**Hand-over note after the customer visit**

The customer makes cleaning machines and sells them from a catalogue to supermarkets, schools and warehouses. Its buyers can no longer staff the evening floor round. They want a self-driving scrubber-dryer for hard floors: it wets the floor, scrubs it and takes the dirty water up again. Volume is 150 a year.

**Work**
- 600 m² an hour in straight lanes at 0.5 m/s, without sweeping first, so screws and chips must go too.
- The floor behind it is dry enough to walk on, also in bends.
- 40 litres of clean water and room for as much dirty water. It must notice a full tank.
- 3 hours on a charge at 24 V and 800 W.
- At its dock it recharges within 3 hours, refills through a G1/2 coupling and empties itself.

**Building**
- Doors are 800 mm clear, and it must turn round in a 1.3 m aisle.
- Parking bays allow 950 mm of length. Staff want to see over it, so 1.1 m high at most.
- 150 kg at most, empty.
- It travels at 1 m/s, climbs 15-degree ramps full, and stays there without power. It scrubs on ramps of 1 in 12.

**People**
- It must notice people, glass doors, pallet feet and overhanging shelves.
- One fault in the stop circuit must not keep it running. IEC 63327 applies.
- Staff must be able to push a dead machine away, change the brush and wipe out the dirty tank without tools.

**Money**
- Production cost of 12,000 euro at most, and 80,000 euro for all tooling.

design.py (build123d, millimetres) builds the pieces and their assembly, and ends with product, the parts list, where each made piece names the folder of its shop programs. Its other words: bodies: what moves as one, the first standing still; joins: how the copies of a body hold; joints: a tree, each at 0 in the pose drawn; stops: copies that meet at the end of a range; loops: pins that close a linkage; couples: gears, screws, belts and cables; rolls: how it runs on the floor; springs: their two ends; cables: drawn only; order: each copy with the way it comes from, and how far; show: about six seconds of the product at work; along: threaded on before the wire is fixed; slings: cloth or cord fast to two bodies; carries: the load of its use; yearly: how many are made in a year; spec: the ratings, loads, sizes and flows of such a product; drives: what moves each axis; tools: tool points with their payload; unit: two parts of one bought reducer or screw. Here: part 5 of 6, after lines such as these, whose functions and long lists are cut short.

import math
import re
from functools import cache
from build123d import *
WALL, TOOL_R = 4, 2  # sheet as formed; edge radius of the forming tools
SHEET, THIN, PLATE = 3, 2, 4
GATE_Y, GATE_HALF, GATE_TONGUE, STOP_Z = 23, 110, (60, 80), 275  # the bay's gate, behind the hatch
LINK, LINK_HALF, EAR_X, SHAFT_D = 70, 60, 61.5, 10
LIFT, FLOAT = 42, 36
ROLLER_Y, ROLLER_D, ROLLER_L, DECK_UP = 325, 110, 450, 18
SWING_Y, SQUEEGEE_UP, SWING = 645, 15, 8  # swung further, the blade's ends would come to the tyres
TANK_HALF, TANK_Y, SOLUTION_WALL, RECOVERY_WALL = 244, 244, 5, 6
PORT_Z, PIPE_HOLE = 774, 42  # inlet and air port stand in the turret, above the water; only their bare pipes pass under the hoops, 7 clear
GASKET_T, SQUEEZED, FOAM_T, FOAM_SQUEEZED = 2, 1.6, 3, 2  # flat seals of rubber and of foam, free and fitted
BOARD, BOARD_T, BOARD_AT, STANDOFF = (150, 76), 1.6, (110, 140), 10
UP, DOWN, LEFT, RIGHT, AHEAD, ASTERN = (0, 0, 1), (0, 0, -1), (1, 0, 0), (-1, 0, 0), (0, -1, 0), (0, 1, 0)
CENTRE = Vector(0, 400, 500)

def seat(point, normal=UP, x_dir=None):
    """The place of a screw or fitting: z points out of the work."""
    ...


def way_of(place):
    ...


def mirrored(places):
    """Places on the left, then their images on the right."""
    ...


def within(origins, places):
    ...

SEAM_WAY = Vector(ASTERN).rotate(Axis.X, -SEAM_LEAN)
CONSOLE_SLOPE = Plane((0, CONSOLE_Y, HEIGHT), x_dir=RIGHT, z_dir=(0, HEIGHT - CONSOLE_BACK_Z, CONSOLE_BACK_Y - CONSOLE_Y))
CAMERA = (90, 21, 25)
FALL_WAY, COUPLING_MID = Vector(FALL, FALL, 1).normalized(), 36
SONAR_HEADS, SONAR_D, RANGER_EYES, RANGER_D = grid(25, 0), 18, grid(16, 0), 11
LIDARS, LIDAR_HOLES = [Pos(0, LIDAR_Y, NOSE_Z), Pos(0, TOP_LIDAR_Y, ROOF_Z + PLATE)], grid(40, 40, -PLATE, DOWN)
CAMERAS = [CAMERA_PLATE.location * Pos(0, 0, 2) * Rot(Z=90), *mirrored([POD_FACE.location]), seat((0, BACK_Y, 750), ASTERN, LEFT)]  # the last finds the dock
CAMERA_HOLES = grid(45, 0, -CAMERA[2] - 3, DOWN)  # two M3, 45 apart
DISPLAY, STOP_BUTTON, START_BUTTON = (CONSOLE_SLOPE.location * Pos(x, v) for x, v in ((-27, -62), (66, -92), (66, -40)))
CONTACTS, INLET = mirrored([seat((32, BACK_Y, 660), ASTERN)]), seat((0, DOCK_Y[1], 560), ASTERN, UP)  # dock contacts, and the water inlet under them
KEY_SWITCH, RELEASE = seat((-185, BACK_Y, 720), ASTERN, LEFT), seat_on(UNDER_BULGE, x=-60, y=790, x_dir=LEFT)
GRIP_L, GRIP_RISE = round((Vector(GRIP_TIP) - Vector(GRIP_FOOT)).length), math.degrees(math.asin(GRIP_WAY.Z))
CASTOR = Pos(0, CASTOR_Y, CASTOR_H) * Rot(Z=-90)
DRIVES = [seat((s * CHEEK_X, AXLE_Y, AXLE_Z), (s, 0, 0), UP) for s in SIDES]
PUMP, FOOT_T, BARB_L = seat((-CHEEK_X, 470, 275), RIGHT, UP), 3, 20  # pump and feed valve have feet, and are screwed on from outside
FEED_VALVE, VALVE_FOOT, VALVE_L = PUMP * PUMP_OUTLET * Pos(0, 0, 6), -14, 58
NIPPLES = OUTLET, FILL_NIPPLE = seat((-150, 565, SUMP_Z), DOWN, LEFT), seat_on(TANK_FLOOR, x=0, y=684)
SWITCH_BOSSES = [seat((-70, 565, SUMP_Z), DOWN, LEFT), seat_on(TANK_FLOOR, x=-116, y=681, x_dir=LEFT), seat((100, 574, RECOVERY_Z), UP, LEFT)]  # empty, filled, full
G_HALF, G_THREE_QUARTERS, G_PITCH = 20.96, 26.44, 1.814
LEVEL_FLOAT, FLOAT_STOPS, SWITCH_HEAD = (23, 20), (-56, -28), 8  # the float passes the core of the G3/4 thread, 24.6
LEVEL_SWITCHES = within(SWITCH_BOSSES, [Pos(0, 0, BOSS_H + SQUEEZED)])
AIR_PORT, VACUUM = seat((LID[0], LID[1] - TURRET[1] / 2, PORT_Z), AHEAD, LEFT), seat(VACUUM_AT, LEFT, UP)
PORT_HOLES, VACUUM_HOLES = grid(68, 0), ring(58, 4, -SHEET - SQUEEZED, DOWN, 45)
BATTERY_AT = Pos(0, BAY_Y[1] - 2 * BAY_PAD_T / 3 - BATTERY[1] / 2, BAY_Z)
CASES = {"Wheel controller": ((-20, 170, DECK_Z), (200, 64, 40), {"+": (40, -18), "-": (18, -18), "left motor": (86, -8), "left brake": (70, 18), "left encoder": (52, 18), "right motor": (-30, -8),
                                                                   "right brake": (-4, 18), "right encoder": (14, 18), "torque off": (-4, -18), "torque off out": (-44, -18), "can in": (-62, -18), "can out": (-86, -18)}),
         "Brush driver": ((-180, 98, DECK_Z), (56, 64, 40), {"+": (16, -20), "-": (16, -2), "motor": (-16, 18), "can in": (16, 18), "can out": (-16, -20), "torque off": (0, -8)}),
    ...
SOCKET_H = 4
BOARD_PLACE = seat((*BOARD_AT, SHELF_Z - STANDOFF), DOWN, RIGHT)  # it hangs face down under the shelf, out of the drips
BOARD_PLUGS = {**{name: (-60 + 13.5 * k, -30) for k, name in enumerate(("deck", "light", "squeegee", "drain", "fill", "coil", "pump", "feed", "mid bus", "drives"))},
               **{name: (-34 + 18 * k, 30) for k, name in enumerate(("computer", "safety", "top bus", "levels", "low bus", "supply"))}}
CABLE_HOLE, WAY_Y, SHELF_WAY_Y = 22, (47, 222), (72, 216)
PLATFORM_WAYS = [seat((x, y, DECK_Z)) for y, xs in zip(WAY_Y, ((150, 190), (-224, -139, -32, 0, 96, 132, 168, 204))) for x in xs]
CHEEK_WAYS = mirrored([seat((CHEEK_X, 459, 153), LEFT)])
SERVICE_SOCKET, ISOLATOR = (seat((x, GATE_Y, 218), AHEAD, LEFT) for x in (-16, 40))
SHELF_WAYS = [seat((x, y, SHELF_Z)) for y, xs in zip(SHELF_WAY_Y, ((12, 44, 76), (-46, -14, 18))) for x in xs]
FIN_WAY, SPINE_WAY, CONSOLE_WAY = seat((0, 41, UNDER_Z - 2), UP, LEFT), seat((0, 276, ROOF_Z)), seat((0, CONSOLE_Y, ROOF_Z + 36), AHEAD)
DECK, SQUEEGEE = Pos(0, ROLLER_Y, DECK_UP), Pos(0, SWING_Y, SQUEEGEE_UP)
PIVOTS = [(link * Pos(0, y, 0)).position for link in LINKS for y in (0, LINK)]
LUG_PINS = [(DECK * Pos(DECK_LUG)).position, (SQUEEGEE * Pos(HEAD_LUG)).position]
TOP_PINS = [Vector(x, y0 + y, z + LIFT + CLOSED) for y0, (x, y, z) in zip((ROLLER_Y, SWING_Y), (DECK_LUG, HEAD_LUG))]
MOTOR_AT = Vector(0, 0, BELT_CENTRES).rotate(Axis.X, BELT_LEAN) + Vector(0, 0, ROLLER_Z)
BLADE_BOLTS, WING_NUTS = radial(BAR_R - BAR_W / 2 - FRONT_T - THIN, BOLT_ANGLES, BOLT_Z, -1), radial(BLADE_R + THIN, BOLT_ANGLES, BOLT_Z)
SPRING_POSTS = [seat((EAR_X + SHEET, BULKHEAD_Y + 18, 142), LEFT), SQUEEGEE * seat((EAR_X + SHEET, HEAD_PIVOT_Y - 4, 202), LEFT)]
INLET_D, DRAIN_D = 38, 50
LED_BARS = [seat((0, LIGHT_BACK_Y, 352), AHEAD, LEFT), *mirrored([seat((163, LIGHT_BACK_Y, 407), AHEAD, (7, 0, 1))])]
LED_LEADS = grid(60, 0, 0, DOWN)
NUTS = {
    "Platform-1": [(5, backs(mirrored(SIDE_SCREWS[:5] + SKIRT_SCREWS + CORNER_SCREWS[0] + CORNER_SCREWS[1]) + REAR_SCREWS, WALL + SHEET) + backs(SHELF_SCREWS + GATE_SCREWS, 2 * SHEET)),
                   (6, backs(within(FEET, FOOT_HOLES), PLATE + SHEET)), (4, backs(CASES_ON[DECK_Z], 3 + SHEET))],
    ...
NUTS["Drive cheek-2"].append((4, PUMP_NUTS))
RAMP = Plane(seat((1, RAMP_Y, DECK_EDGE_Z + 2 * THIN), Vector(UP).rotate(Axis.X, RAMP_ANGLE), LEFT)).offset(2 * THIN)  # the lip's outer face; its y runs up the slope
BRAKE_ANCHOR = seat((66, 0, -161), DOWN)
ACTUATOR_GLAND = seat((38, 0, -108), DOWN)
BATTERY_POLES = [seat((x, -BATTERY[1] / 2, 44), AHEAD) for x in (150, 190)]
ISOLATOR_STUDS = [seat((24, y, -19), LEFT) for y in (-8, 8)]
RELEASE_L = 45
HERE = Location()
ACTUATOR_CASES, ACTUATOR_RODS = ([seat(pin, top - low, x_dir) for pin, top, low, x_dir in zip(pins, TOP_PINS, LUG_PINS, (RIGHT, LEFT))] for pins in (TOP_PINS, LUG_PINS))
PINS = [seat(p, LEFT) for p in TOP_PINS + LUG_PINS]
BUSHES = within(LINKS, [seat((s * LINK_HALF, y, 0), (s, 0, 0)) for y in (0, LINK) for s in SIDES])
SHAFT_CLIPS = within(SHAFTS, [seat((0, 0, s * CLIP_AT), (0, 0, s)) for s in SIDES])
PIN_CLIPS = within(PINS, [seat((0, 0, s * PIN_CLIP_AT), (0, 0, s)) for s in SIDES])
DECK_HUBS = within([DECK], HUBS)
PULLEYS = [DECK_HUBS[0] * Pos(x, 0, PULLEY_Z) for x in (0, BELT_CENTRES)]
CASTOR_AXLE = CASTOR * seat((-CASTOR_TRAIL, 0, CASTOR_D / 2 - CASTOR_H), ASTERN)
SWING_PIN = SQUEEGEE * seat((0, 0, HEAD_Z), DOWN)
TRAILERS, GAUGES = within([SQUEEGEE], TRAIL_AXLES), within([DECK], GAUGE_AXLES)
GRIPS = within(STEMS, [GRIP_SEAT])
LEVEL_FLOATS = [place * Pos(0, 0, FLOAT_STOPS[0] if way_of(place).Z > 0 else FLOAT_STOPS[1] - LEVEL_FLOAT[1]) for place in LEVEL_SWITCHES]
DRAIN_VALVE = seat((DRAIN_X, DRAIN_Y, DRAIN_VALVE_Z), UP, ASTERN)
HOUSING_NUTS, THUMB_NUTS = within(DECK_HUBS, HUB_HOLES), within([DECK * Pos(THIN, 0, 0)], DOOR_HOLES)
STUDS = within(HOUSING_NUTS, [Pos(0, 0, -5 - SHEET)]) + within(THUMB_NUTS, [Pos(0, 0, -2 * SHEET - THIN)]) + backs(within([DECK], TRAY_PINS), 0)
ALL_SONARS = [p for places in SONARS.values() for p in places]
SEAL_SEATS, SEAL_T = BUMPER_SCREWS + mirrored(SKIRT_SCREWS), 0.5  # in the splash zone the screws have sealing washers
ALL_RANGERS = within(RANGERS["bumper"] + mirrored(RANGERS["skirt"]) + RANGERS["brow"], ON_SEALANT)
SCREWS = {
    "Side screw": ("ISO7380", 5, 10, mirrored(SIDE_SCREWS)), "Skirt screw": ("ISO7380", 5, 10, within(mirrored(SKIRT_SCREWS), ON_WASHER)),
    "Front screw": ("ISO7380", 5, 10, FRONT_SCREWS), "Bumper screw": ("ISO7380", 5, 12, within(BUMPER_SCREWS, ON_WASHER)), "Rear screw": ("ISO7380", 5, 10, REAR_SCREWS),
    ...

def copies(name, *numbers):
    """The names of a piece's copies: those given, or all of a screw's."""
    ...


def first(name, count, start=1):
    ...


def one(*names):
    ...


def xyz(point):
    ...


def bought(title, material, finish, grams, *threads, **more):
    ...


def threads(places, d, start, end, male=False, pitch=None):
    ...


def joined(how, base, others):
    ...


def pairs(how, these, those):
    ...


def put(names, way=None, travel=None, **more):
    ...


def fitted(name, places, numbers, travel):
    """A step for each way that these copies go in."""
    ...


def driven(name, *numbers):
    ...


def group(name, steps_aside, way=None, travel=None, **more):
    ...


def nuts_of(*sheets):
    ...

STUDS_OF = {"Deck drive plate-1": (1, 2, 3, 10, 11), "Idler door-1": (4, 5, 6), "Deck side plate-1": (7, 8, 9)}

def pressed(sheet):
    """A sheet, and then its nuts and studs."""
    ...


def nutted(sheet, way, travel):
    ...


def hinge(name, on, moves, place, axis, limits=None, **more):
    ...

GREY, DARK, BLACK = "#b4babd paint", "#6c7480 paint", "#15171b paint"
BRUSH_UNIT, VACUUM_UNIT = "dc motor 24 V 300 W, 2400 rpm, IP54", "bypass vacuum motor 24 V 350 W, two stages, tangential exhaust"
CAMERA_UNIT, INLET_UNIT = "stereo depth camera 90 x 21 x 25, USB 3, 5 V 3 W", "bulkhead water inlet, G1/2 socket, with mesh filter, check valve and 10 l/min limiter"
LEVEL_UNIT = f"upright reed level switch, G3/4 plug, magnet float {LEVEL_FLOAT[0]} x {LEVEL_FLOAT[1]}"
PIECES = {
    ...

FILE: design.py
    "Worm clip": bought("worm-drive hose clip DIN 3017 32 to 50, stainless", "stainless steel", "stainless steel", 22), "Drain spout": bought("PVC waste pipe 32 with an offset bend", "PVC", "grey plastic", 35),
    "Drain cap": bought("rubber bung 38", "rubber EPDM", "black rubber", 30),
    "Drain pipe": bought("PVC waste pipe 38 with a beaded hose branch", "PVC", "grey plastic", 130), "Drain valve": bought("motorised ball valve DN25, PVC, 24 V 5 W, shuts by itself", "PVC", "grey plastic", 380),
    "Drain coupling": bought("rubber pipe coupling 38 with two worm-drive clips", "rubber EPDM", "black rubber", 60), "Inlet pipe": bought("PVC waste pipe 38 with a bend of 90 degrees", "PVC", "#9aa6b2 plastic", 120),
    "Water filter": bought("inline mesh strainer with shut-off and drain tap, barbs 12 and 10", "PP", "white plastic", 55), "Filter hose": bought("rubber hose elbow, bore 12, with two spring clips", "rubber EPDM", "black rubber", 12),
    "Pump": bought("diaphragm pump 24 V 20 W, 2 l/min", "plastic", "black plastic", 560), "Pump hose": bought("braided rubber hose, bore 12, 10 bar", "rubber EPDM", "black rubber", 7),
    "Spring clip": bought("spring band hose clip DIN 3021 for a hose of 18", "spring steel", "zinc steel", 3),
    "Feed valve": bought("solenoid valve 24 V 5 W, normally closed, with mounting foot, barbs 12 and 10", "plastic", "black plastic", 110),
    "Fill valve": bought("solenoid valve 24 V 5 W, normally closed, 10 bar, G1/2 socket, barb 12", "plastic", "black plastic", 130, threads([HERE], G_HALF, -18, -31, False, G_PITCH)),
    "Level switch": bought(LEVEL_UNIT, "PP", "white plastic", 18, threads([HERE], G_THREE_QUARTERS, 0, -14, True, G_PITCH)), "Level float": bought(LEVEL_UNIT, "PP", "white plastic", 5),
    "Switch seal": bought("flat rubber seal 26.5 x 34 x 2", "rubber EPDM", "black rubber", 0.9),
    "Float ball": bought("hollow polypropylene ball 38", "PP", "white plastic", 6, rattles=True), "Float filter": bought("open-cell foam filter sleeve, 20 pores an inch, 44 x 57 x 45", "foam", "#4a4c50 rubber", 2),
    "Vacuum motor": bought(VACUUM_UNIT, "steel", BLACK, 1500, threads(VACUUM_HOLES, 5, -SHEET - SQUEEZED, -14)), "Vacuum rotor": bought(VACUUM_UNIT, "steel", "steel", 500),
    "Vacuum impeller": bought(VACUUM_UNIT, "aluminium", "aluminium", 100),
    "Foam sleeve": bought("acoustic foam sleeve for vacuum motors, 144 x 156 x 60", "foam", "#4a4c50 rubber", 20),
    "Battery": bought("lithium iron phosphate battery 24 V 105 Ah, eight cells, with protection board, thermistor and fuse", "plastic", "#1f3f7a plastic", 20500),
    "Wheel controller": bought("dual brushless motor controller 24 V 2 x 30 A, brake outputs, safe torque off that also drops the brake outputs, CAN", "aluminium", "aluminium", 420),
    "Brush driver": bought("dc motor driver 24 V 30 A, current sensing, safe torque off, CAN", "aluminium", "aluminium", 190), "Vacuum driver": bought("dc motor driver 24 V 30 A, soft start, current sensing, CAN", "aluminium", "aluminium", 190),
    "Contactor": bought("contactor 24 V 100 A, with mirror contact, a minus bar and four fused outputs", "plastic", "black plastic", 450),
    "Safety relay": bought("two-channel safety relay 24 V 2 W, with cross-short detection, monitored start, feedback loop and two outputs", "plastic", "yellow plastic", 150),
    "Fuse block": bought("fuse block with bus bars: 80 A main, 63 A charge, 10 A and 5 A control", "plastic", "black plastic", 240),
    "Charge diode": bought("ideal diode module 24 V 100 A, MOSFET, 1 milliohm, on a finned heat sink", "aluminium", "aluminium", 260),
    "Key switch": bought("sealed key switch 22 mm, 24 V 10 A", "zinc", "chrome", 45, threads([HERE], 22, 0, -16, True, 1)),
    "Brake release": bought("spring-return T-handle for two Bowden cables, hole 22, with two break contacts", "plastic", "red plastic", 70, threads([HERE], 22, 0, -16, True, 1)),
    "Isolator": bought("battery isolator switch 24 V 100 A, hole 22", "plastic", "red plastic", 70, threads([HERE], 22, 8, -SHEET, True, 1)),
    "Computer": bought("fanless computer 12 V 40 W with Wi-Fi and inertial unit", "aluminium", "aluminium", 1300), "Converter": bought("dc converter 24 V to 12 V 10 A", "aluminium", "aluminium", 280),
    "Hatch standoff": bought("hexagon standoff M4 x 20, male-female", "brass", "brass", 7, threads([HERE], 4, 0, -6, True), threads([HERE], 4, GATE_Y - SHEET, GATE_Y - SHEET - 7)),
    **{f"{name} grommet": bought(f"push-in rubber grommet, hole {hole}, wall {wall}", "rubber", "black rubber", grams) for name, hole, wall, grams in (
        ("Cable", CABLE_HOLE, SHEET, 2), ("Cheek", CABLE_HOLE, PLATE, 2), ("Duct", CABLE_HOLE, THIN, 2), ("Roof", CABLE_HOLE, THIN + WALL + SHEET, 3), ("Hose", DRAIN_D, WALL, 9),
        ("Pipe", PIPE_HOLE, WALL, 4), ("Tank", PIPE_HOLE, RECOVERY_WALL, 5))},
    "Sealing washer": bought("captive rubber sealing washer 5 x 9.5 x 0.5", "rubber EPDM", "black rubber", 0.1),
    "Service socket": bought("sealed twin USB service socket", "PA6", "black plastic", 30),
    "Lidar": bought("sealed 360 degree lidar 70 x 44, 5 V 2 W", "plastic", "#101216 plastic", 190, threads(LIDAR_HOLES, 3, -PLATE, -PLATE - 7)),
    "Depth camera": bought(CAMERA_UNIT, "aluminium", "aluminium", 66, threads(CAMERA_HOLES, 3, -3, -8)), "Camera glass": bought(CAMERA_UNIT, "glass", "#0c0e12 plastic", 6),
    "Tracking camera": bought("stereo tracking camera module, USB 3, 5 V 1.5 W", "plastic", "#0c0e12 plastic", 20),
    "Ultrasonic sensor": bought("twin-head ultrasonic sensor, 5 V, RS-485, IP67", "ABS", "#14171c plastic", 22), "Range sensor": bought("time-of-flight range sensor, 5 V, RS-485, IP65", "ABS", "#14171c plastic", 6),
    "LED bar": bought("LED bar 24 V 2 W, cyan", "aluminium", "white plastic", 6), "Touchscreen": bought("touchscreen 5.7 inch, 12 V 4 W, with sealed flange", "glass", "#0c0e12 plastic", 230),
    "Stop button": bought("sealed emergency stop switch IP67, mushroom 40, hole 22, two break contacts", "plastic", "red plastic", 60, threads([HERE], 22, 0, -16, True, 1)),
    "Start button": bought("push button 22 mm, 1 NO", "plastic", "green plastic", 30, threads([HERE], 22, 0, -16, True, 1)),
    "Button nut": bought("ring nut M22 x 1", "plastic", "black plastic", 2, threads([HERE], 22, 0, 6, False, 1)),
    "Grip": bought("rubber handle grip for a bar of 25", "rubber", "#14171c rubber", 60),
    "Contact washer": bought("large washer ISO 7093 M8", "stainless steel", "stainless steel", 6),
    "Charge contact": bought("dock charging contact 100 A, nickel-plated copper, M8 stud", "copper", "nickel", 62, threads([HERE], 8, 0, -22, True)),
    "Water inlet": bought(INLET_UNIT, "brass", "nickel", 110, threads([HERE], G_HALF, 10, -4, False, G_PITCH), threads([HERE], G_THREE_QUARTERS, 0, -16, True, G_PITCH), threads([HERE], G_HALF, -16, -30, True, G_PITCH)),
    "Inlet nut": bought("back nut G3/4", "brass", "nickel", 18, threads([HERE], G_THREE_QUARTERS, 0, 6, False, G_PITCH)),
}


def wheel_body(k):
    return [*(f"{name}-{k}" for name in ("Tyre", "Wheel hub", "Axle", "Seal sleeve", "Wheel washer", "Wheel screw", "Wheel cover", "Reducer output", "Axle key", "Hub key", "Bearing spacer")),
            *first("Wheel bearing inner", 2, 2 * k - 1), *first("Cover screw", 3, 3 * k - 2)]


def shafts(*numbers):
    return [name for n in numbers for name in (f"Link shaft-{n}", *first("Shaft clip", 2, 2 * n - 1))]


def pin(n):
    return [f"Actuator pin-{n}", *first("Pin clip", 2, 2 * n - 1)]


LINK_BODIES = ("deck lower link", "deck upper link", "squeegee lower link", "squeegee upper link")
FLOATS, FLOAT_TRAVEL = ("empty float", "filled float", "full float"), FLOAT_STOPS[1] - FLOAT_STOPS[0] - LEVEL_FLOAT[1]
BODIES = {
    "frame": ["Platform-1"], "left wheel": wheel_body(1), "right wheel": wheel_body(2), "left rotor": one("Wheel rotor", "Reducer input"), "right rotor": ["Wheel rotor-2", "Reducer input-2"],
    "castor fork": ["Castor fork-1"], "castor wheel": ["Castor wheel-1"], "vacuum fan": one("Vacuum rotor", "Vacuum impeller"),
    **{name: [f"Lift link-{k + 1}", *first("Bush", 4, 4 * k + 1)] for k, name in enumerate(LINK_BODIES)},
    "deck actuator": ["Actuator case-1"], "deck rod": ["Actuator rod-1"], "squeegee actuator": ["Actuator case-2"], "squeegee rod": ["Actuator rod-2"],
    "deck": [*one("Deck hood", "Deck drive plate", "Deck side plate", "Spray bar", "Debris tray", "Tray flap", "Idler door", "Idler cover", "Brush motor", "Belt", "Belt guard"), *first("Deck post", 2), *first("Deck lug", 2),
             *copies("Roller axle", 3, 4), *copies("Axle nut", 3, 4),
             *first("Stud", len(STUDS)), *first("Thumb nut", 3), *first("Housing nut", 6), *nuts_of("Deck drive plate-1", "Debris tray-1"), *first("Roller housing", 2), *first("Roller bearing outer", 4), *shafts(2, 4), *pin(3),
             *(c for name in ("Motor screw", "Guard screw", "Tray screw") for c in copies(name))],
    "roller": [*one("Scrub roller", "Drive spindle", "Idler spindle", "Pulley key", "Roller pulley", "Large set screw"), *first("Roller bearing inner", 4), *first("Spindle circlip", 2)],
    "brush rotor": one("Brush rotor", "Motor pulley", "Small set screw"),
    "squeegee head": [*one("Head plate", "Swing pin", "Stop screw"), *first("Head nut", 2), *first("Head ear", 2), *first("Head lug", 2), *nuts_of(*first("Head ear", 2)),
                      *copies("Spring post", 2, 4), *shafts(6, 8), *pin(4)],
    "squeegee": [*one("Swing arm", "Thrust washer", "Squeegee bar", "Squeegee carrier", "Rear blade", "Front blade", "Rear strap", "Front strap", "Suction shoe", "Suction elbow"), "Bush-17",
                 *first("Wing nut", 8), *first("Arm nut", 4), *(c for name in ("Star knob", "Roller arm", "Roller axle", "Axle nut") for c in first(name, 2)),
                 *(c for name in ("Blade bolt", "Shoe screw", "End screw", "Arm screw") for c in copies(name))],
    "left trailer": ["Trailing roller-1"], "right trailer": ["Trailing roller-2"], "left gauge": ["Gauge roller-1"], "right gauge": ["Gauge roller-2"],
    **{name: [f"Level float-{k + 1}"] for k, name in enumerate(FLOATS)},
}


def lift(name, carried, k, raised):
    """Parallel links and their actuator: the joints, and the two pins that close the loops."""
    lower, upper, (front, rear, top_front, top_rear) = *LINK_BODIES[2 * k:2 * k + 2], PIVOTS[4 * k:4 * k + 4]
    arm, reach = rear - front, TOP_PINS[k] - LUG_PINS[k]
    ends = [Vector(0, math.sqrt(LINK ** 2 - (arm.Z + dz) ** 2), arm.Z + dz) - arm for dz in (-raised, LIFT - raised)]
    strokes = sorted(round((reach - end).length - reach.length, 2) for end in ends)
    return ([hinge(f"{name} actuator swing", "frame", f"{name} actuator", TOP_PINS[k], LEFT),
             {"name": f"{name} lift", "type": "slide", "on": f"{name} actuator", "moves": f"{name} rod", "at": xyz(LUG_PINS[k]), "axis": xyz(-reach.normalized()), "range": strokes},
             hinge(lower, "frame", lower, front, LEFT), hinge(upper, "frame", upper, top_front, LEFT), hinge(f"{name} level", upper, carried, top_rear, LEFT)],
            [{"between": [lower, carried], "at": xyz(rear), "axis": LEFT}, {"between": [f"{name} rod", carried], "at": xyz(LUG_PINS[k]), "axis": LEFT}])


DECK_JOINTS, DECK_LOOPS = lift("deck", "deck", 0, DECK_UP)
HEAD_JOINTS, HEAD_LOOPS = lift("squeegee", "squeegee head", 1, SQUEEGEE_UP)
HANDS = (("left", 1), ("right", 2))
JOINTS = [
    *(hinge(f"{hand} {part}", "frame", f"{hand} {part}", DRIVES[k - 1], LEFT) for hand, k in HANDS for part in ("wheel", "rotor")),
    hinge("castor swivel", "frame", "castor fork", CASTOR, UP), hinge("castor wheel", "castor fork", "castor wheel", CASTOR_AXLE, LEFT),
    *DECK_JOINTS, hinge("roller", "deck", "roller", DECK_HUBS[0], LEFT), hinge("brush motor", "deck", "brush rotor", PULLEYS[1], LEFT),
    *HEAD_JOINTS, hinge("squeegee swing", "squeegee head", "squeegee", SWING_PIN, UP, (-SWING, SWING)),
    *(hinge(f"{hand} trailer", "squeegee", f"{hand} trailer", TRAILERS[k - 1], LEFT) for hand, k in HANDS),
    *(hinge(f"{hand} gauge", "deck", f"{hand} gauge", GAUGES[k - 1], LEFT) for hand, k in HANDS), hinge("vacuum fan", "frame", "vacuum fan", VACUUM, LEFT),
    *({"name": name, "type": "slide", "on": "frame", "moves": name, "at": xyz(place), "axis": xyz(way_of(place) * math.copysign(1, way_of(place).Z)), "range": [0, FLOAT_TRAVEL], "holds_by": "load"}
      for name, place in zip(FLOATS, LEVEL_FLOATS)),
]

PLATFORM_GROMMETS, SHELF_GROMMETS = first("Cable grommet", len(PLATFORM_WAYS)), first("Cable grommet", len(SHELF_WAYS), len(PLATFORM_WAYS) + 1)
BAY_GROMMET, LIDAR_GROMMET = first("Cable grommet", 2, len(PLATFORM_WAYS + SHELF_WAYS) + 1)
JOINS = [
    # Chassis, frame, deck and console are MIG and TIG welded; the tanks' fittings are spin-welded.
    *joined("weld", "Platform-1", [*first("Drive cheek", 2), *first("Nose web", 2), *first("Platform lug", 2), *one("Nose wall", "Battery tray", "Sump tray", "Splash wall", "Valve bracket"), "Hose stub-2"]),
    *(j for cheek in first("Drive cheek", 2) for j in joined("weld", cheek, [*first("Cross tube", 2), "Sump tray-1"])), *joined("weld", "Nose wall-1", [*first("Nose web", 2), "Battery tray-1"]),
    *(j for base in one("Castor plate", "Battery tray") for j in joined("weld", base, [*first("Nose web", 2), "Lidar shroud-1"])), *joined("weld", "Castor plate-1", first("Castor nut", 4)),
    *joined("weld", "Bulkhead-1", first("Bulkhead ear", 2) + first("Bulkhead lug", 2) + first("Centring cam", 2)), ["Battery stop-1", "Battery gate-1", "weld"], ["Hose stub-1", "Vacuum bracket-1", "weld"],
    *joined("weld", "Hoop-1", first("Brow stay", 2)), *pairs("weld", first("Scoop tab", 2), first("Brow stay", 2)), *joined("weld", "Dock plate-1", one("Roof plate", "Camera bridge")),
    *pairs("weld", first("Hoop foot", 4), first("Hoop", 2) * 2), *(j for hoop in first("Hoop", 2) for j in joined("weld", hoop, [*first("Side rail", 2), "Roof plate-1"])),
    *joined("weld", "Hoop-2", first("Handle beam", 2)), *joined("weld", "Roof plate-1", first("Handle beam", 2) + first("Stem pad", 2)), *pairs("weld", first("Stem pad", 2), first("Handle beam", 2)),
    *joined("weld", "Deck hood-1", one("Deck drive plate", "Deck side plate", "Spray bar") + first("Deck post", 2) + first("Deck lug", 2)), ["Spray bar-1", "Deck drive plate-1", "weld"],
    *joined("weld", "Head plate-1", first("Head ear", 2) + first("Head lug", 2)), ["Console hood-1", "Console tub-1", "weld"], *joined("weld", "Shelf-1", first("Corner tab", 2)),
    *joined("weld", "Recovery tank-1", ["Hose spigot-1", "Switch boss-3"]), *joined("weld", "Solution tank-1", first("Hose nipple", 2) + first("Switch boss", 2) + one("Overflow nipple", "Filler neck")),
    *joined("crimp", "Recovery tank-1", first("Lid insert", 2)), *joined("press", "Shelf-1", first("Board standoff", 4)),
    *(j for sheet in NUTS for j in joined("press", sheet, nuts_of(sheet))), *(j for sheet, numbers in STUDS_OF.items() for j in joined("press", sheet, copies("Stud", *numbers))),
    *pairs("press", first("Wheel bearing outer", 4), copies("Bearing carrier", 1, 1, 2, 2)), *pairs("press", first("Wheel bearing inner", 4), copies("Axle", 1, 1, 2, 2)),
    *pairs("press", first("Reducer input", 2), first("Wheel rotor", 2)),  # the reducer's own clamping hub grips the motor's shaft
    *pairs("press", first("Shaft seal", 2), first("Bearing carrier", 2)), *pairs("glue", first("Tyre", 2), first("Wheel hub", 2)),
    *pairs("press", first("Roller bearing outer", 4), copies("Roller housing", 1, 1, 2, 2)), *pairs("press", first("Roller bearing inner", 4), one(*["Drive spindle"] * 2, *["Idler spindle"] * 2)),
    *(j for k in range(4) for j in joined("press", f"Lift link-{k + 1}", first("Bush", 4, 4 * k + 1))), ["Bush-17", "Swing arm-1", "press"],
    *pairs("snap", first("Shaft clip", 16), copies("Link shaft", *(k // 2 + 1 for k in range(16)))), *pairs("snap", first("Pin clip", 8), copies("Actuator pin", *(k // 2 + 1 for k in range(8)))),
    *pairs("snap", first("Spindle circlip", 2), one("Drive spindle", "Idler spindle")),
    *joined("snap", "Platform-1", PLATFORM_GROMMETS), *joined("snap", "Shelf-1", SHELF_GROMMETS), *pairs("snap", [BAY_GROMMET, LIDAR_GROMMET], one("Battery tray", "Roof plate")), *pairs("snap", first("Cheek grommet", 2), first("Drive cheek", 2)),
    *pairs("snap", first("Duct grommet", 2) + one("Roof grommet", "Hose grommet", "Pipe grommet", "Tank grommet"), one("Underplate", "Console fascia", "Roof plate", "Rear panel", "Rear panel", "Recovery tank")),
    # Sensors and light are bedded in sealant, which keeps the spray out.
    *pairs("glue", first("Ultrasonic sensor", 8), one("Front panel", "Front panel", "Left side panel", "Right side panel", "Brow", "Brow", "Rear panel", "Rear panel")),
    ["Front seal-1", "Front panel-1", "glue"], *joined("glue", "Top cover-1", first("Roof seal", 2) + one("Turret collar", "Filler well")), ["Filler collar-1", "Filler well-1", "glue"], ["Tray flap-1", "Debris tray-1", "glue"],
    *pairs("glue", first("Range sensor", 10), one(*["Bumper"] * 4, *["Left skirt"] * 2, *["Right skirt"] * 2, *["Brow"] * 2)),
    *joined("glue", "Light frame-1", one("Front panel", "Light lens", "Light back")), *joined("glue", "Light back-1", first("LED bar", 3)),
    ["Tracking camera-1", "Camera fin-1", "glue"], ["Service socket-1", "Battery gate-1", "glue"], *pairs("press", first("Grip", 2), first("Handle bar", 2)), ["Suction elbow-1", "Suction shoe-1", "glue"],
    *pairs("glue", first("Foam pad", 2), first("Hoop", 2)), *pairs("glue", first("Bay pad", 4), one("Nose wall", "Platform") * 2), *joined("glue", "Battery stop-1", first("Gate pad", 2)),
    ["Lid gasket-1", "Tank lid-1", "glue"], ["Foam sleeve-1", "Vacuum motor-1", "glue"], *joined("press", "Inlet pipe-1", one("Suction hose", "Pipe grommet", "Tank grommet")),
    ["Float cage-1", "Standpipe-1", "snap"], ["Float filter-1", "Float cage-1", "press"],
    *joined("press", "Air hose-1", one("Standpipe", "Hose stub")), *joined("press", "Exhaust hose-1", ["Vacuum motor-1", "Hose stub-2"]),
    *pairs("clamp", first("Worm clip", 5), one("Drain hose", "Exhaust hose", "Exhaust hose", "Suction hose", "Air hose")),
    *joined("glue", "Drain valve-1", one("Drain pipe", "Drain spout")), ["Drain hose-1", "Drain pipe-1", "press"], ["Drain cap-1", "Drain hose-1", "press"],
    *joined("press", "Drain coupling-1", one("Hose spigot", "Drain pipe")), *joined("press", "Filter hose-1", one("Hose nipple", "Water filter")),  # their clips squeeze them too
    *joined("press", "Pump hose-1", one("Pump", "Feed valve")), *joined("clamp", "Pump hose-1", first("Spring clip", 2)),
]

def wheel_steps(hand, k):
    out, inward = way_of(DRIVES[k - 1]), -way_of(DRIVES[k - 1])
    part, bearing = (lambda name: f"{name}-{k}"), (lambda n: [f"Wheel bearing {ring_}-{2 * k - 2 + n}" for ring_ in ("outer", "inner")])
    return [*group(f"{hand} drive", [put([part(name) for name in ("Reducer case", "Reducer input", "Reducer output")]),
                                     put([part(name) for name in ("Wheel stator", "Wheel rotor", "Wheel brake", "Wheel encoder")], inward, 25), *driven("Flange screw", *range(4 * k - 3, 4 * k + 1))], DOWN, 110),
            *group(f"{hand} axle", [put(part("Bearing carrier")), *group(f"{hand} shaft", [put(part("Axle")), put(bearing(1), out, 70)], inward, 70), put(part("Bearing spacer"), out, 55),
                                    put(bearing(2), out, 50), put(part("Seal sleeve"), out, 35), put(part("Shaft seal"), out, 35), put([part("Axle key"), part("Hub key")], UP, 50)], out, 45),
            *driven("Carrier screw", *range(4 * k - 3, 4 * k + 1)), *group(f"{hand} wheel", [put(part("Wheel hub")), put(part("Tyre"), out, 60)], out, 60),
            put(part("Wheel washer"), out, 10), *driven("Wheel screw", k), put(part("Wheel cover"), out, 10), *driven("Cover screw", *range(3 * k - 2, 3 * k + 1))]


def housing_steps(k, spindle_name):
    """The first bearing is pressed on the bare spindle, and goes into the housing by its outer ring; the second follows under a sleeve that bears on both rings, with the spindle's hexagon on the anvil."""
    out = way_of(DECK_HUBS[k - 1])
    bearing = lambda n: [f"Roller bearing {ring_}-{2 * k - 2 + n}" for ring_ in ("outer", "inner")]
    shaft = group(f"{spindle_name.lower()} with bearing", [put(f"{spindle_name}-1"), put(bearing(1), out, 70)], -out, 70)
    return [*group(f"{spindle_name.lower()} unit", [put(f"Roller housing-{k}"), *shaft, put(bearing(2), out, 40), put(f"Spindle circlip-{k}", out, 35)], out, 65),
            *fitted("Housing nut", HOUSING_NUTS, range(3 * k - 2, 3 * k + 1), 10)]


def link_steps(k, way=None, **more):
    return group(f"link {k}", [put(f"Lift link-{k}"), *fitted("Bush", BUSHES, range(4 * k - 3, 4 * k + 1), 10)], way, way and 150, **more)


def pinned(n, *moves):
    """A shaft goes in from the left, after these moves, and gets its clips."""
    return [put(f"Link shaft-{n}", path=[[138, 0, 0], *moves]), *(put(f"Shaft clip-{c}", -Plane(SHAFT_CLIPS[c - 1]).x_dir, 14) for c in (2 * n - 1, 2 * n))]


def actuator_pin(n, *moves):
    return [put(f"Actuator pin-{n}", path=[[math.copysign(42, PINS[n - 1].position.X), 0, 0], *moves]), *(put(f"Pin clip-{c}", -Plane(PIN_CLIPS[c - 1]).x_dir, 10) for c in (2 * n - 1, 2 * n))]


def camera_steps(k):
    return [put([f"Depth camera-{k}", f"Camera glass-{k}"], way_of(CAMERAS[k - 1]), 30), *driven("Camera screw", 2 * k - 1, 2 * k)]


def side_steps(hand, k):
    out, title = (3 - 2 * k, 0, 0), hand.capitalize()
    return [*group(f"{hand} skirt", [put(f"{title} skirt-1"), *fitted("Range sensor", ALL_RANGERS, (3 + 2 * k, 4 + 2 * k), 16)], out, 60),
            *fitted("Sealing washer", SEAL_SEATS, range(5 * k + 4, 5 * k + 9), 5), *driven("Skirt screw", *range(5 * k - 4, 5 * k + 1)),
            *group(f"{hand} side", [put(f"{title} side panel-1"), *fitted("Ultrasonic sensor", ALL_SONARS, [2 + k], 18)], path=[[0, -38, 0], [60 * out[0], 0, 0]]), *driven("Side screw", *range(8 * k - 7, 8 * k + 1))]


def pod_steps(hand, k):
    return [*group(f"{hand} pod", [put(f"{hand.capitalize()} pod-1"), *camera_steps(1 + k), *driven("Pod end screw", 2 * k - 1, 2 * k)], (3 - 2 * k, 0, 0), 30), *driven("Pod screw", *range(3 * k - 2, 3 * k + 1))]


def switch_steps(k):
    out = way_of(SWITCH_BOSSES[k - 1])
    return [put(f"Switch boss-{k}", out, 10), put(f"Switch seal-{k}", out, 10), put([f"Level switch-{k}", f"Level float-{k}"], out, 62)]


def roller_steps(name, k):
    """A roller, on the k-th of the roller axles."""
    out = way_of((TRAILERS + GAUGES)[k - 1])
    return [put(name, out, 25), put(f"Roller axle-{k}", out, 35), put(f"Axle nut-{k}", -out, 12)]


def case_steps(*names):
    return [step for name in names for k in [list(CASES).index(name)] for step in (put(f"{name}-1", UP, 80), *driven("Case screw", 2 * k + 1, 2 * k + 2))]


ORDER = [
    *pressed("Platform-1"), put(["Hose stub-2", "Splash wall-1"], UP, 10), *nutted("Valve bracket-1", DOWN, 110), put("Nose wall-1", DOWN, 170), put([*first("Platform lug", 2), "Battery tray-1"], DOWN, 170), *nutted("Drive cheek-1", DOWN, 150), *nutted("Drive cheek-2", DOWN, 150),
    put("Sump tray-1", DOWN, 310), put(first("Cross tube", 2), DOWN, 70), put([*first("Nose web", 2), "Lidar shroud-1"], DOWN, 170),
    *group("castor bridge", [*pressed("Castor plate-1"), put(first("Castor nut", 4), UP, 10)], DOWN, 120),
    put([*PLATFORM_GROMMETS, BAY_GROMMET], UP, 10), *fitted("Cheek grommet", CHEEK_WAYS, (1, 2), 10), put("Lidar-1", AHEAD, 90), *driven("Lidar screw", 1, 2, 3, 4),
    *group("pump", [put("Pump-1"), *group("pump hose", [put("Pump hose-1"), put("Spring clip-1", ASTERN, 15), put("Spring clip-2", AHEAD, 15)], AHEAD, 22), put("Feed valve-1", AHEAD, 22)], path=[[-6, 0, 0], [0, 0, -320]]),
    *driven("Pump screw"), *driven("Valve screw"),
    put(one("Castor top", "Castor fork", "Castor wheel"), DOWN, 140),
    *(put(f"Castor bolt-{k + 1}", path=[[0, 0, -22], [math.copysign(40, p.position.X), 0, 0], [0, 0, -130]]) for k, p in enumerate(SCREWS["Castor bolt"][3])),
    put(first("Brush pillar", 4), DOWN, 80), *driven("Pillar screw", 5, 6, 7, 8),
    *group("front brush", [*pressed("Brush carrier-1"), put("Strip brush-1", DOWN, 20), *driven("Bristle screw")], DOWN, 80), *driven("Pillar screw", 1, 2, 3, 4),
    *(step for hand, k in HANDS for step in wheel_steps(hand, k)),
    *link_steps(2, path=[[0, 30, 0], [0, 0, -300]]), *pinned(3, [0, 0, -300]), *link_steps(1, path=[[0, 30, 0], [0, 0, -230]]), *pinned(1, [0, 0, -230]),
    put(one("Actuator case", "Actuator rod"), DOWN, 330), *actuator_pin(1, [0, 40, 0], [0, 0, -320]),
    *group("deck", [put("Deck hood-1"), put("Spray bar-1", DOWN, 110), *nutted("Deck drive plate-1", RIGHT, 20), *nutted("Deck side plate-1", LEFT, 20), put(first("Deck post", 2) + first("Deck lug", 2), UP, 50),
                    *roller_steps("Gauge roller-1", 3), *roller_steps("Gauge roller-2", 4), *housing_steps(1, "Drive spindle"), put(one("Brush motor", "Brush rotor"), Plane(DECK_HUBS[0]).x_dir, 100), *driven("Motor screw"), put("Pulley key-1", Plane(DECK_HUBS[0]).x_dir, 10),
                    put("Roller pulley-1", RIGHT, 35), *driven("Large set screw"), put("Motor pulley-1", RIGHT, 35), *driven("Small set screw"), put("Belt-1", in_place="wound"),
                    put("Belt guard-1", RIGHT, 45), *driven("Guard screw"), put("Scrub roller-1", LEFT, 470),
                    *group("idler door", [*pressed("Idler door-1"), *housing_steps(2, "Idler spindle"), *group("tray", [*pressed("Debris tray-1"), put("Tray flap-1", RAMP.z_dir, 10)], RIGHT, 10), *driven("Tray screw")], LEFT, 470),
                    put("Idler cover-1", LEFT, 20), put(first("Thumb nut", 3), LEFT, 14)], DOWN, 340),
    *pinned(2), *pinned(4, [0, 0, -40], [300, 0, 0]), *actuator_pin(3, [0, 0, -160]),
    put(copies("Bay pad", 1, 3), AHEAD, 220), put(copies("Bay pad", 2, 4), path=[[0, 0, -20], [0, -200, 0]]), put("Battery-1", AHEAD, 220),
    *group("battery gate", [*pressed("Battery gate-1"), put("Battery stop-1", ASTERN, 40), put(first("Gate pad", 2), ASTERN, 15), put("Isolator-1", ASTERN, 30), put("Button nut-3", AHEAD, 22),
                            put("Service socket-1", AHEAD, 30), put(first("Hatch standoff", 4), AHEAD, 10)], path=[[0, 0, 8], [0, -80, 0]]), *driven("Gate screw"),
    *group("squeegee lift", [put("Bulkhead-1"), *nutted("Bulkhead ear-1", ASTERN, 40), *nutted("Bulkhead ear-2", ASTERN, 40), put(first("Bulkhead lug", 2), ASTERN, 40), put(first("Centring cam", 2), AHEAD, 20),
                             *link_steps(3, ASTERN), *link_steps(4, ASTERN), *pinned(5), *pinned(7),
                             *group("head", [put("Head plate-1"), *nutted("Head ear-1", UP, 40), *nutted("Head ear-2", UP, 40), put(first("Head lug", 2), UP, 40), *driven("Stop screw"),
                                             *group("swing arm", [put("Swing arm-1"), put("Bush-17", DOWN, 10), put("Thrust washer-1", UP, 10)], DOWN, 20), put("Swing pin-1", DOWN, 25), put(first("Head nut", 2), UP, 15)], ASTERN, 130),
                             *pinned(6), *pinned(8), *fitted("Spring post", mirrored(SPRING_POSTS), (1, 2, 3, 4), 8), put(first("Squeegee spring", 2), ASTERN, 80),
                             put(["Actuator case-2", "Actuator rod-2"], ASTERN, 120), *actuator_pin(2), *actuator_pin(4)], path=[[0, 0, -24], [0, 200, 0]]), *driven("Bulkhead screw"),
    *group("solution tank", [put("Solution tank-1"), *fitted("Hose nipple", NIPPLES, (1, 2), 10), put("Overflow nipple-1", FALL_WAY, 10), put("Filler neck-1", UP, 10), *switch_steps(1), *switch_steps(2)], UP, 200),
    *group("strainer", [put("Filter hose-1"), put("Water filter-1", ASTERN, 18)], path=[[0, 0, -18], [0, 40, 0], [0, 0, 20], [0, 200, 0]]),
    *group("recovery tank", [put("Recovery tank-1"), put("Hose spigot-1", -FALL_WAY, 10), put("Tank grommet-1", ASTERN, 12), put(first("Lid insert", 2), UP, 20), *switch_steps(3),
                             *group("standpipe", [put("Standpipe-1"), put("Standpipe gasket-1", AHEAD, 80)], path=[[0, 100, 0], [0, 0, 120]]), *driven("Port screw", 1, 2),
                             put("Inlet baffle-1", path=[[0, -50, 0], [0, 0, 120]]), *driven("Port screw", 3, 4)], UP, 340),
    *group("drain", [put("Drain pipe-1"), put("Drain valve-1", DOWN, 20), put("Drain spout-1", DOWN, 20), put("Drain coupling-1", FALL_WAY, 30), put("Worm clip-1", ASTERN, 35)], path=[[0, 0, -20], [0, 150, 0]]),
    *group("frame", [put(first("Hoop", 2)), *nutted("Roof plate-1", UP, 30), put(first("Hoop foot", 4), DOWN, 20), *nutted("Side rail-1", LEFT, 20), *nutted("Side rail-2", RIGHT, 20),
                     put(first("Handle beam", 2), DOWN, 40), put(first("Stem pad", 2), DOWN, 40), put(first("Brow stay", 2), AHEAD, 20), put(first("Scoop tab", 2), UP, 20),
                     *group("dock plate", [put("Dock plate-1"), put("Camera bridge-1", AHEAD, 70)], DOWN, 20), put([*first("Foam pad", 2), LIDAR_GROMMET], DOWN, 20), *camera_steps(4),
                     put("Water inlet-1", ASTERN, 35), put("Inlet nut-1", AHEAD, 35), put("Fill valve-1", AHEAD, 20)], UP, 500), *driven("Foot screw"),
    *case_steps("Wheel controller", "Brush driver", "Vacuum driver", "Contactor", "Fuse block", "Charge diode"),
    *group("shelf", [*pressed("Shelf-1"), put(first("Board standoff", 4), UP, 12), *nutted("Corner tab-1", LEFT, 20), *nutted("Corner tab-2", RIGHT, 20), put(SHELF_GROMMETS, UP, 10), *case_steps("Computer", "Converter", "Safety relay"),
                     put("Control board-1", DOWN, 10), *driven("Board screw"),
                     *group("vacuum", [put("Vacuum bracket-1"), put("Hose stub-1", RIGHT, 10), put("Port gasket-1", LEFT, 10),
                                       *group("vacuum motor", [put(one("Vacuum motor", "Vacuum rotor", "Vacuum impeller")), put("Foam sleeve-1", LEFT, 170)], LEFT, 30), *driven("Vacuum screw")], UP, 40),
                     *driven("Bracket screw")], path=[[0, 0, 6], [0, -300, 0]]), *driven("Shelf screw"),
    put("Worm clip-2", DOWN, 20), put("Worm clip-3", UP, 25), put("Worm clip-5", AHEAD, 25), put(one("Air hose", "Exhaust hose"), in_place="threaded"),
    *group("rear panel", [put("Rear panel-1"), put(first("Charge contact", 2), ASTERN, 25), put(first("Contact washer", 2), AHEAD, 25), put(first("Contact nut", 2), AHEAD, 25), put(first("Contact nut", 2, 3), AHEAD, 25),
                          *fitted("Ultrasonic sensor", ALL_SONARS, (7, 8), 18), put("Key switch-1", ASTERN, 45), put("Button nut-4", AHEAD, 42),
                          put("Brake release-1", way_of(RELEASE), 50), put("Button nut-5", -way_of(RELEASE), 46), put(one("Hose clip", "Hose grommet", "Pipe grommet"), ASTERN, 20), *driven("Clip screw"),
                          *(step for hand, k in HANDS for step in pod_steps(hand, k))], ASTERN, 220), *driven("Rear screw"), put("Inlet pipe-1", ASTERN, 280),
    put("Drain hose-1", in_place="threaded"), put("Drain cap-1", UP, 18, path=[[0, 0, 16], [0, 90, 0]]),
    *group("bumper", [put("Bumper-1"), *fitted("Range sensor", ALL_RANGERS, (1, 2, 3, 4), 16)], AHEAD, 90),
    *fitted("Sealing washer", SEAL_SEATS, range(1, 9), 5), *driven("Bumper screw"), put("Hatch-1", AHEAD, 10), *driven("Hatch screw"),
    *(step for hand, k in HANDS for step in side_steps(hand, k)),
    *group("front panel", [put("Front panel-1"), *fitted("Ultrasonic sensor", ALL_SONARS, (1, 2), 18), put(one("Light frame", "Front seal"), ASTERN, 20), put("Light lens-1", AHEAD, 10),
                           *group("light", [put("Light back-1"), put(first("LED bar", 3), AHEAD, 10)], ASTERN, 20)], AHEAD, 200), *driven("Front screw"),
    *group("top cover", [put("Top cover-1"), put(first("Roof seal", 2) + one("Turret collar", "Filler well"), DOWN, 10), put("Filler collar-1", DOWN, 10)], UP, 90),
    *group("float", [put("Float cage-1"), put("Float ball-1", UP, 130), put("Float ball-2", UP, 90), put("Float filter-1", DOWN, 125)], path=[[0, 66, 0], [0, 0, 190]]),
    *group("lid", [put("Tank lid-1"), put("Lid gasket-1", DOWN, 10)], UP, 20), put(first("Lid knob", 2), UP, 18), put("Filler cap-1", UP, 20),
    *group("brow", [put("Brow-1"), *fitted("Ultrasonic sensor", ALL_SONARS, (5, 6), 18), *fitted("Range sensor", ALL_RANGERS, (9, 10), 16),
                    *group("camera plate", [put("Camera plate-1"), *camera_steps(1)], SEAM_WAY, 90), *driven("Nose screw")], -SEAM_WAY, 250), *driven("Scoop screw"),
    *group("top lidar", [put("Lidar base-1"), put("Lidar-2", UP, 10), *driven("Lidar screw", 5, 6, 7, 8)], UP, 10), *driven("Base screw"),
    *group("spine", [*pressed("Spine-1"), put("Spine bezel-1", AHEAD, 10), *driven("Bezel screw")], UP, 20), *driven("Spine screw"), put("Roof grommet-1", UP, 60),
    *group("console", [*pressed("Console tub-1"), *nutted("Console hood-1", UP, 150), *(put(f"{name}-1", CONSOLE_SLOPE.z_dir, 45) for name in ("Stop button", "Start button")),
                       put(first("Button nut", 2), -CONSOLE_SLOPE.z_dir, 42), put("Console fascia-1", AHEAD, 10), *driven("Fascia screw"), put("Duct grommet-2", AHEAD, 10)], UP, 30),
    *driven("Console screw"), put("Touchscreen-1", CONSOLE_SLOPE.z_dir, 30), *driven("Screen screw"),
    put(first("Handle stem", 2), UP, 20), *driven("Stem screw"), *fitted("Handle bar", GRIPS, (1, 2), 20), *driven("Handle screw"), *fitted("Grip", GRIPS, (1, 2), GRIP_L),
    *group("underplate", [*pressed("Underplate-1"), put("Duct grommet-1", UP, 10), *group("fin", [put("Camera fin-1"), put("Tracking camera-1", AHEAD, 20)], DOWN, 20), *driven("Fin screw")], UP, 80), *driven("Underplate screw"),
    put("Visor-1", UP, 40), *driven("Visor screw"),
    *group("squeegee", [put("Squeegee bar-1"), put("Squeegee carrier-1", UP, 50), *driven("End screw"), put("Front blade-1", AHEAD, 20), put("Front strap-1", AHEAD, 20), put("Rear blade-1", DOWN, 60), put("Rear strap-1", DOWN, 60),
                        *driven("Blade bolt"), *fitted("Wing nut", within([SQUEEGEE], WING_NUTS), range(1, 9), 11),
                        *(step for hand, k in HANDS for out in [way_of(TRAILERS[k - 1])] for step in (put(f"Roller arm-{k}", out, 10), *driven("Arm screw", 2 * k - 1, 2 * k), put(first("Arm nut", 2, 2 * k - 1), -out, 10),
                                                                                                      *roller_steps(f"Trailing roller-{k}", k))),
                        put("Suction shoe-1", UP, 10), *driven("Shoe screw"), put("Suction elbow-1", UP, 15)], ASTERN, 200),
    put(first("Star knob", 2), UP, 27), put("Worm clip-4", DOWN, 25), put("Suction hose-1", in_place="threaded"),
]


def lead(d, finish, start, route, end, body="frame"):
    """A cable between two terminals, with bends of three diameters. Each word of the route moves it along the axes named; a bare letter takes the far terminal's value."""
    radius = 3.1 * d
    first_corner, last_corner = (p.position + way_of(p) * (radius + 0.5) for p in (start, end))
    corners = [start.position, first_corner]
    for word in route.split():
        moves = dict(re.findall(r"([xyz])([-\d.]*)", word))
        corners.append(Vector([float(moves[axis] or goal) if axis in moves else now for axis, now, goal in zip("xyz", corners[-1], last_corner)]))
    corners += [last_corner] * ((last_corner - corners[-1]).length > 0.01) + [end.position]
    ways = [(b - a).normalized() for a, b in zip(corners, corners[1:])]
    points = [(start.position, ways[0])]
    for corner, before, after in zip(corners[1:], ways, ways[1:]):
        reach = radius * math.tan(math.radians(before.get_angle(after)) / 2)
        points += [(corner - before * reach, before), (corner + after * reach, after)] * (reach > 0.1)
    points = [(p, way) for (p, way), (last, _) in zip(points, [(CENTRE, None), *points]) if (p - last).length > 1 and (p - end.position).length > 1]
    return {"d": d, "finish": finish, "through": [*(["frame", xyz(p), xyz(way)] for p, way in points), [body, xyz(end), xyz(ways[-1])]]}


def socket(name, terminal):
    (x, y, z), (_, _, height), sockets = CASES[name]
    return seat((x + sockets[terminal][0], y + sockets[terminal][1], z + height + SOCKET_H))


def plug(name):
    return BOARD_PLACE * seat((*BOARD_PLUGS[name], BOARD_T))


def rear_of(place, depth, x=0):
    return place * seat((x, 0, -depth), DOWN)


def sonar_pin(k, head):
    return rear_of(ALL_SONARS[k - 1] * SONAR_HEADS[head], 12)


def ranger_pin(k, eye):
    return rear_of(ALL_RANGERS[k - 1] * RANGER_EYES[eye], 12)


def motor_pin(k, z, radius):
    way = Vector(0, -1, 1).normalized()
    return seat((DRIVES[k - 1] * Pos(0, 0, z)).position + way * radius, way)


RED, WIRE, DATA, WATER = "red rubber", "black rubber", "grey rubber", "#cfe3ee plastic"
# Rails. 24 V from the battery (105 Ah, 100 A fuse inside) through the isolator behind the hatch, the 80 A fuse and the contactor (100 A), on single cores of 16 mm2.
#   The contactor's fused outputs: wheel controller 60 A on two cores of 16 mm2; brush driver and vacuum driver 25 A on two of 4 mm2; the board's drive rail 7.5 A on 2 x 1 mm2.
#   24 V charge, 50 A on 16 mm2, from the dock's contacts through the ideal diode (2.5 W) and the 63 A fuse, so that the bare contacts are dead away from the dock.
#   24 V control through the key switch on the back, and 10 A and 5 A fuses: the converter (12 V 10 A, for computer and screen) and the control board. With the key off, all is off.
#   5 V 1 A from the control board for the sensor buses; 5 V by USB from the computer for lidars and cameras.
# Wheel motors (3 x 2.5 mm2, 13 A rated, 30 A peak), their brakes and encoders: wheel controller, a cable each. Brush and vacuum motors (2 x 2.5 mm2): their drivers. The three drivers hang on the computer's CAN bus.
# On the board's drive rail: the two bridges of the lift actuators, and the low-side switches of pump and feed, drain and fill valves. On its control rail: light and contactor coil. Level switches and the safety relay's state: its inputs.
# The stop circuit has two channels, each through one break contact of the stop button and one of the brake release; the button's have a cable each. The safety relay pulses them, and trips on a break, a short or a mismatch.
#   Its first output feeds the contactor's coil: wheels, brush, vacuum, lifts and pump lose their supply, the valves shut and the spring brakes close. Its second takes the torque off wheel controller and brush driver by itself, and the spring brakes close with it.
#   It closes again only on the start button's release, and only if the contactor's mirror contact shows it open. The board then precharges the drive rail from the first output, reads the rail, and pulls the contactor in.
CABLES = [
    # Power
    lead(7, RED, BATTERY_AT * BATTERY_POLES[0], "x100", ISOLATOR * ISOLATOR_STUDS[0]),
    lead(7, RED, ISOLATOR * ISOLATOR_STUDS[1], "x151y50 z", socket("Fuse block", "+")),
    lead(7, WIRE, BATTERY_AT * BATTERY_POLES[1], "z295 y56z", socket("Fuse block", "-")),
    lead(7, RED, rear_of(CONTACTS[0], 22), "y701 x211 z316 y225 xz", socket("Charge diode", "in")),
    lead(7, RED, socket("Charge diode", "out"), "", socket("Fuse block", "charge +")),
    lead(7, WIRE, rear_of(CONTACTS[1], 22), "z759 y647 x233 y188 z", socket("Fuse block", "charge -")),
    lead(7, RED, socket("Fuse block", "drives +"), "", socket("Contactor", "+")),
    lead(7, WIRE, socket("Fuse block", "drives -"), "", socket("Contactor", "-")),
    lead(7, RED, socket("Contactor", "wheel +"), "", socket("Wheel controller", "+")),
    lead(7, WIRE, socket("Contactor", "wheel -"), "", socket("Wheel controller", "-")),
    lead(4, RED, socket("Contactor", "brush +"), "x-96y86", socket("Brush driver", "+")),
    lead(4, WIRE, socket("Contactor", "brush -"), "x-82y", socket("Brush driver", "-")),
    lead(4, RED, socket("Contactor", "vacuum +"), "", socket("Vacuum driver", "+")),
    lead(4, WIRE, socket("Contactor", "vacuum -"), "", socket("Vacuum driver", "-")),
    lead(6, WIRE, socket("Contactor", "board"), "z", plug("drives")),
    lead(6, WIRE, socket("Fuse block", "key"), "x-15y215z540 x-66z762 y700 z x", rear_of(KEY_SWITCH, 40)),
    lead(6, WIRE, socket("Fuse block", "converter"), "x78y75z431 z", socket("Converter", "in")),
    lead(5, WIRE, socket("Fuse block", "board"), "", plug("supply")),
    lead(5, WIRE, socket("Converter", "out"), "yz", socket("Computer", "supply")),
    # Motors, brakes and encoders
    lead(9, WIRE, socket("Wheel controller", "left motor"), "x99y220 z309 x207y211 y456 z159", motor_pin(1, -102, 38)),
    lead(4, WIRE, socket("Wheel controller", "left brake"), "x200 y219 z327 y435 z169 x y", motor_pin(1, -146, 38)),
    lead(4, DATA, socket("Wheel controller", "left encoder"), "x92y221 z176 yz173 x", motor_pin(1, -170, 22)),
    lead(9, WIRE, socket("Wheel controller", "right motor"), "x-138 y220 z305 x-204 y415 y459z151 x-93", motor_pin(2, -102, 38)),
    lead(4, WIRE, socket("Wheel controller", "right brake"), "x-29y220 z326 y320 x-196 y432 z169 xy", motor_pin(2, -146, 38)),
    lead(4, DATA, socket("Wheel controller", "right encoder"), "y221 z330 y310 x-198 y436 z160 x y", motor_pin(2, -170, 22)),
    lead(8, WIRE, socket("Brush driver", "motor"), "x-222y222 z316", seat((DECK * Pos(MOTOR_AT)).position + Vector(-190, -41, 0), AHEAD), "deck"),
    lead(8, WIRE, socket("Vacuum driver", "motor"), "xy72 z", VACUUM * seat((0, 39, 149), ASTERN)),
    # The Bowden cables of the brakes' hand release
    lead(5, WIRE, rear_of(RELEASE, RELEASE_L, 5), "x-169y668 z165 y606 x", DRIVES[0] * BRAKE_ANCHOR),
    lead(5, WIRE, rear_of(RELEASE, RELEASE_L, -5), "x-180y668 z y554 x", DRIVES[1] * BRAKE_ANCHOR),
    # CAN bus, and what the control board switches and reads
    lead(3, DATA, socket("Computer", "can"), "x44y184 y228 x-46y216 z500 y176z", socket("Wheel controller", "can in")),
    lead(3, DATA, socket("Wheel controller", "can out"), "", socket("Brush driver", "can in")),
    lead(3, DATA, socket("Brush driver", "can out"), "y", socket("Vacuum driver", "can in")),
    lead(3, DATA, plug("computer"), "x230y183 z", socket("Computer", "board")),
    lead(3, WIRE, plug("coil"), "xy", socket("Contactor", "coil")),
    lead(4, WIRE, plug("deck"), "y z351 x-140 z313 x-168 z", ACTUATOR_CASES[0] * ACTUATOR_GLAND, "deck actuator"),
    lead(4, WIRE, plug("squeegee"), "x167y223 z331 x198 y624 x161 z", ACTUATOR_CASES[1] * ACTUATOR_GLAND, "squeegee actuator"),
    lead(3, WIRE, plug("drain"), "y218 z327 x y", DRAIN_VALVE * seat((14, -50, -2))),
    lead(3, WIRE, plug("fill"), "z514 x13y219 z600 x74z752 y z", INLET * seat((46, 0, -46), LEFT)),
    lead(4, WIRE, plug("pump"), "x-34y218 z326 y301 x y", PUMP * seat((-20, 0, 58))),
    lead(3, WIRE, plug("feed"), "z457 x y218 z", FEED_VALVE * seat((-34, 0, BARB_L + 24))),
    lead(3, WIRE, plug("light"), "", LED_BARS[1] * LED_LEADS[1]),
    lead(3, WIRE, LED_BARS[1] * LED_LEADS[0], "z", LED_BARS[0] * LED_LEADS[1]),
    lead(3, WIRE, LED_BARS[0] * LED_LEADS[0], "x", LED_BARS[2] * LED_LEADS[0]),
    # The level switches have a common return, and a core each
    lead(4, DATA, plug("levels"), "x13y212 z x", LEVEL_SWITCHES[2] * Pos(0, -4, SWITCH_HEAD)),
    lead(4, DATA, LEVEL_SWITCHES[2] * Pos(0, 4, SWITCH_HEAD), "y708 z566 x y", LEVEL_SWITCHES[1] * Pos(4, 0, SWITCH_HEAD)),
    lead(4, DATA, LEVEL_SWITCHES[1] * Pos(-4, 0, SWITCH_HEAD), "x-176y677 z133 y", LEVEL_SWITCHES[0] * Pos(0, 0, SWITCH_HEAD)),
    # The stop circuit
    lead(4, WIRE, socket("Safety relay", "board"), "x46y66 z500 xy", plug("safety")),
    lead(3, DATA, socket("Safety relay", "mirror"), "x43y68 z440 xy", socket("Contactor", "mirror")),
    lead(3, DATA, socket("Safety relay", "torque off"), "x40y74 z460 xy", socket("Wheel controller", "torque off")),
    lead(3, DATA, socket("Wheel controller", "torque off out"), "z430 xy", socket("Brush driver", "torque off")),
    lead(3, DATA, socket("Safety relay", "stop 1"), "z690 y215 z761 x-6y273 z865 x-6y", STOP_BUTTON * seat((-11, 0, -32), RIGHT)),
    lead(3, DATA, socket("Safety relay", "stop 2"), "z696 y220 z766 x-4y278 z873 y778 x y", STOP_BUTTON * seat((11, 0, -32), LEFT)),
    lead(3, DATA, socket("Safety relay", "start"), "z677 y198 z753 x-1y282 z863 y", START_BUTTON * seat((-11, 0, -32), RIGHT)),
    lead(3, DATA, socket("Safety relay", "start feed"), "z712 x86y150 y202 z780 x5y281 z866 y755 z886 x", START_BUTTON * seat((11, 0, -32), LEFT)),
    lead(4, DATA, socket("Safety relay", "release"), "z644 x36y130 y200 z767 x4 x-68y245 y", RELEASE * seat((-11, 0, -34), RIGHT)),
    # Screen, cameras, lidars and service socket
    lead(5, DATA, socket("Computer", "screen"), "z754 x0y272z818 z873 y", rear_of(DISPLAY, 20)),
    lead(4, DATA, socket("Computer", "fin"), "z753 x5y276 z", FIN_WAY),
    lead(4, DATA, socket("Computer", "top lidar"), "x77y", rear_of(LIDARS[1], 0)),
    lead(4, DATA, socket("Computer", "front camera"), "z", rear_of(CAMERAS[0], CAMERA[2])),
    lead(4, DATA, socket("Computer", "left camera"), "x239 z754 y x258z", rear_of(CAMERAS[1], CAMERA[2])),
    lead(4, DATA, socket("Computer", "right camera"), "z751 x-229y268 y x-258z", rear_of(CAMERAS[2], CAMERA[2])),
    lead(4, DATA, socket("Computer", "rear camera"), "z775 x68y250 y779 x", rear_of(CAMERAS[3], CAMERA[2])),
    lead(4, DATA, socket("Computer", "low lidar"), "x241y136 z387 x196 y48 z195 x113 z", LIDARS[0] * seat((35, 0, 8), LEFT)),
    lead(4, DATA, socket("Computer", "service"), "x241 z369 y44 x145 yz244 x", rear_of(SERVICE_SOCKET, 18)),
    # Three RS-485 buses run from sensor to sensor
    lead(3, DATA, plug("top bus"), "y198z519 x233 xz", sonar_pin(5, 1)),
    lead(3, DATA, sonar_pin(5, 0), "", ranger_pin(9, 1)),
    lead(3, DATA, ranger_pin(9, 0), "", ranger_pin(10, 0)),
    lead(3, DATA, ranger_pin(10, 1), "", sonar_pin(6, 0)),
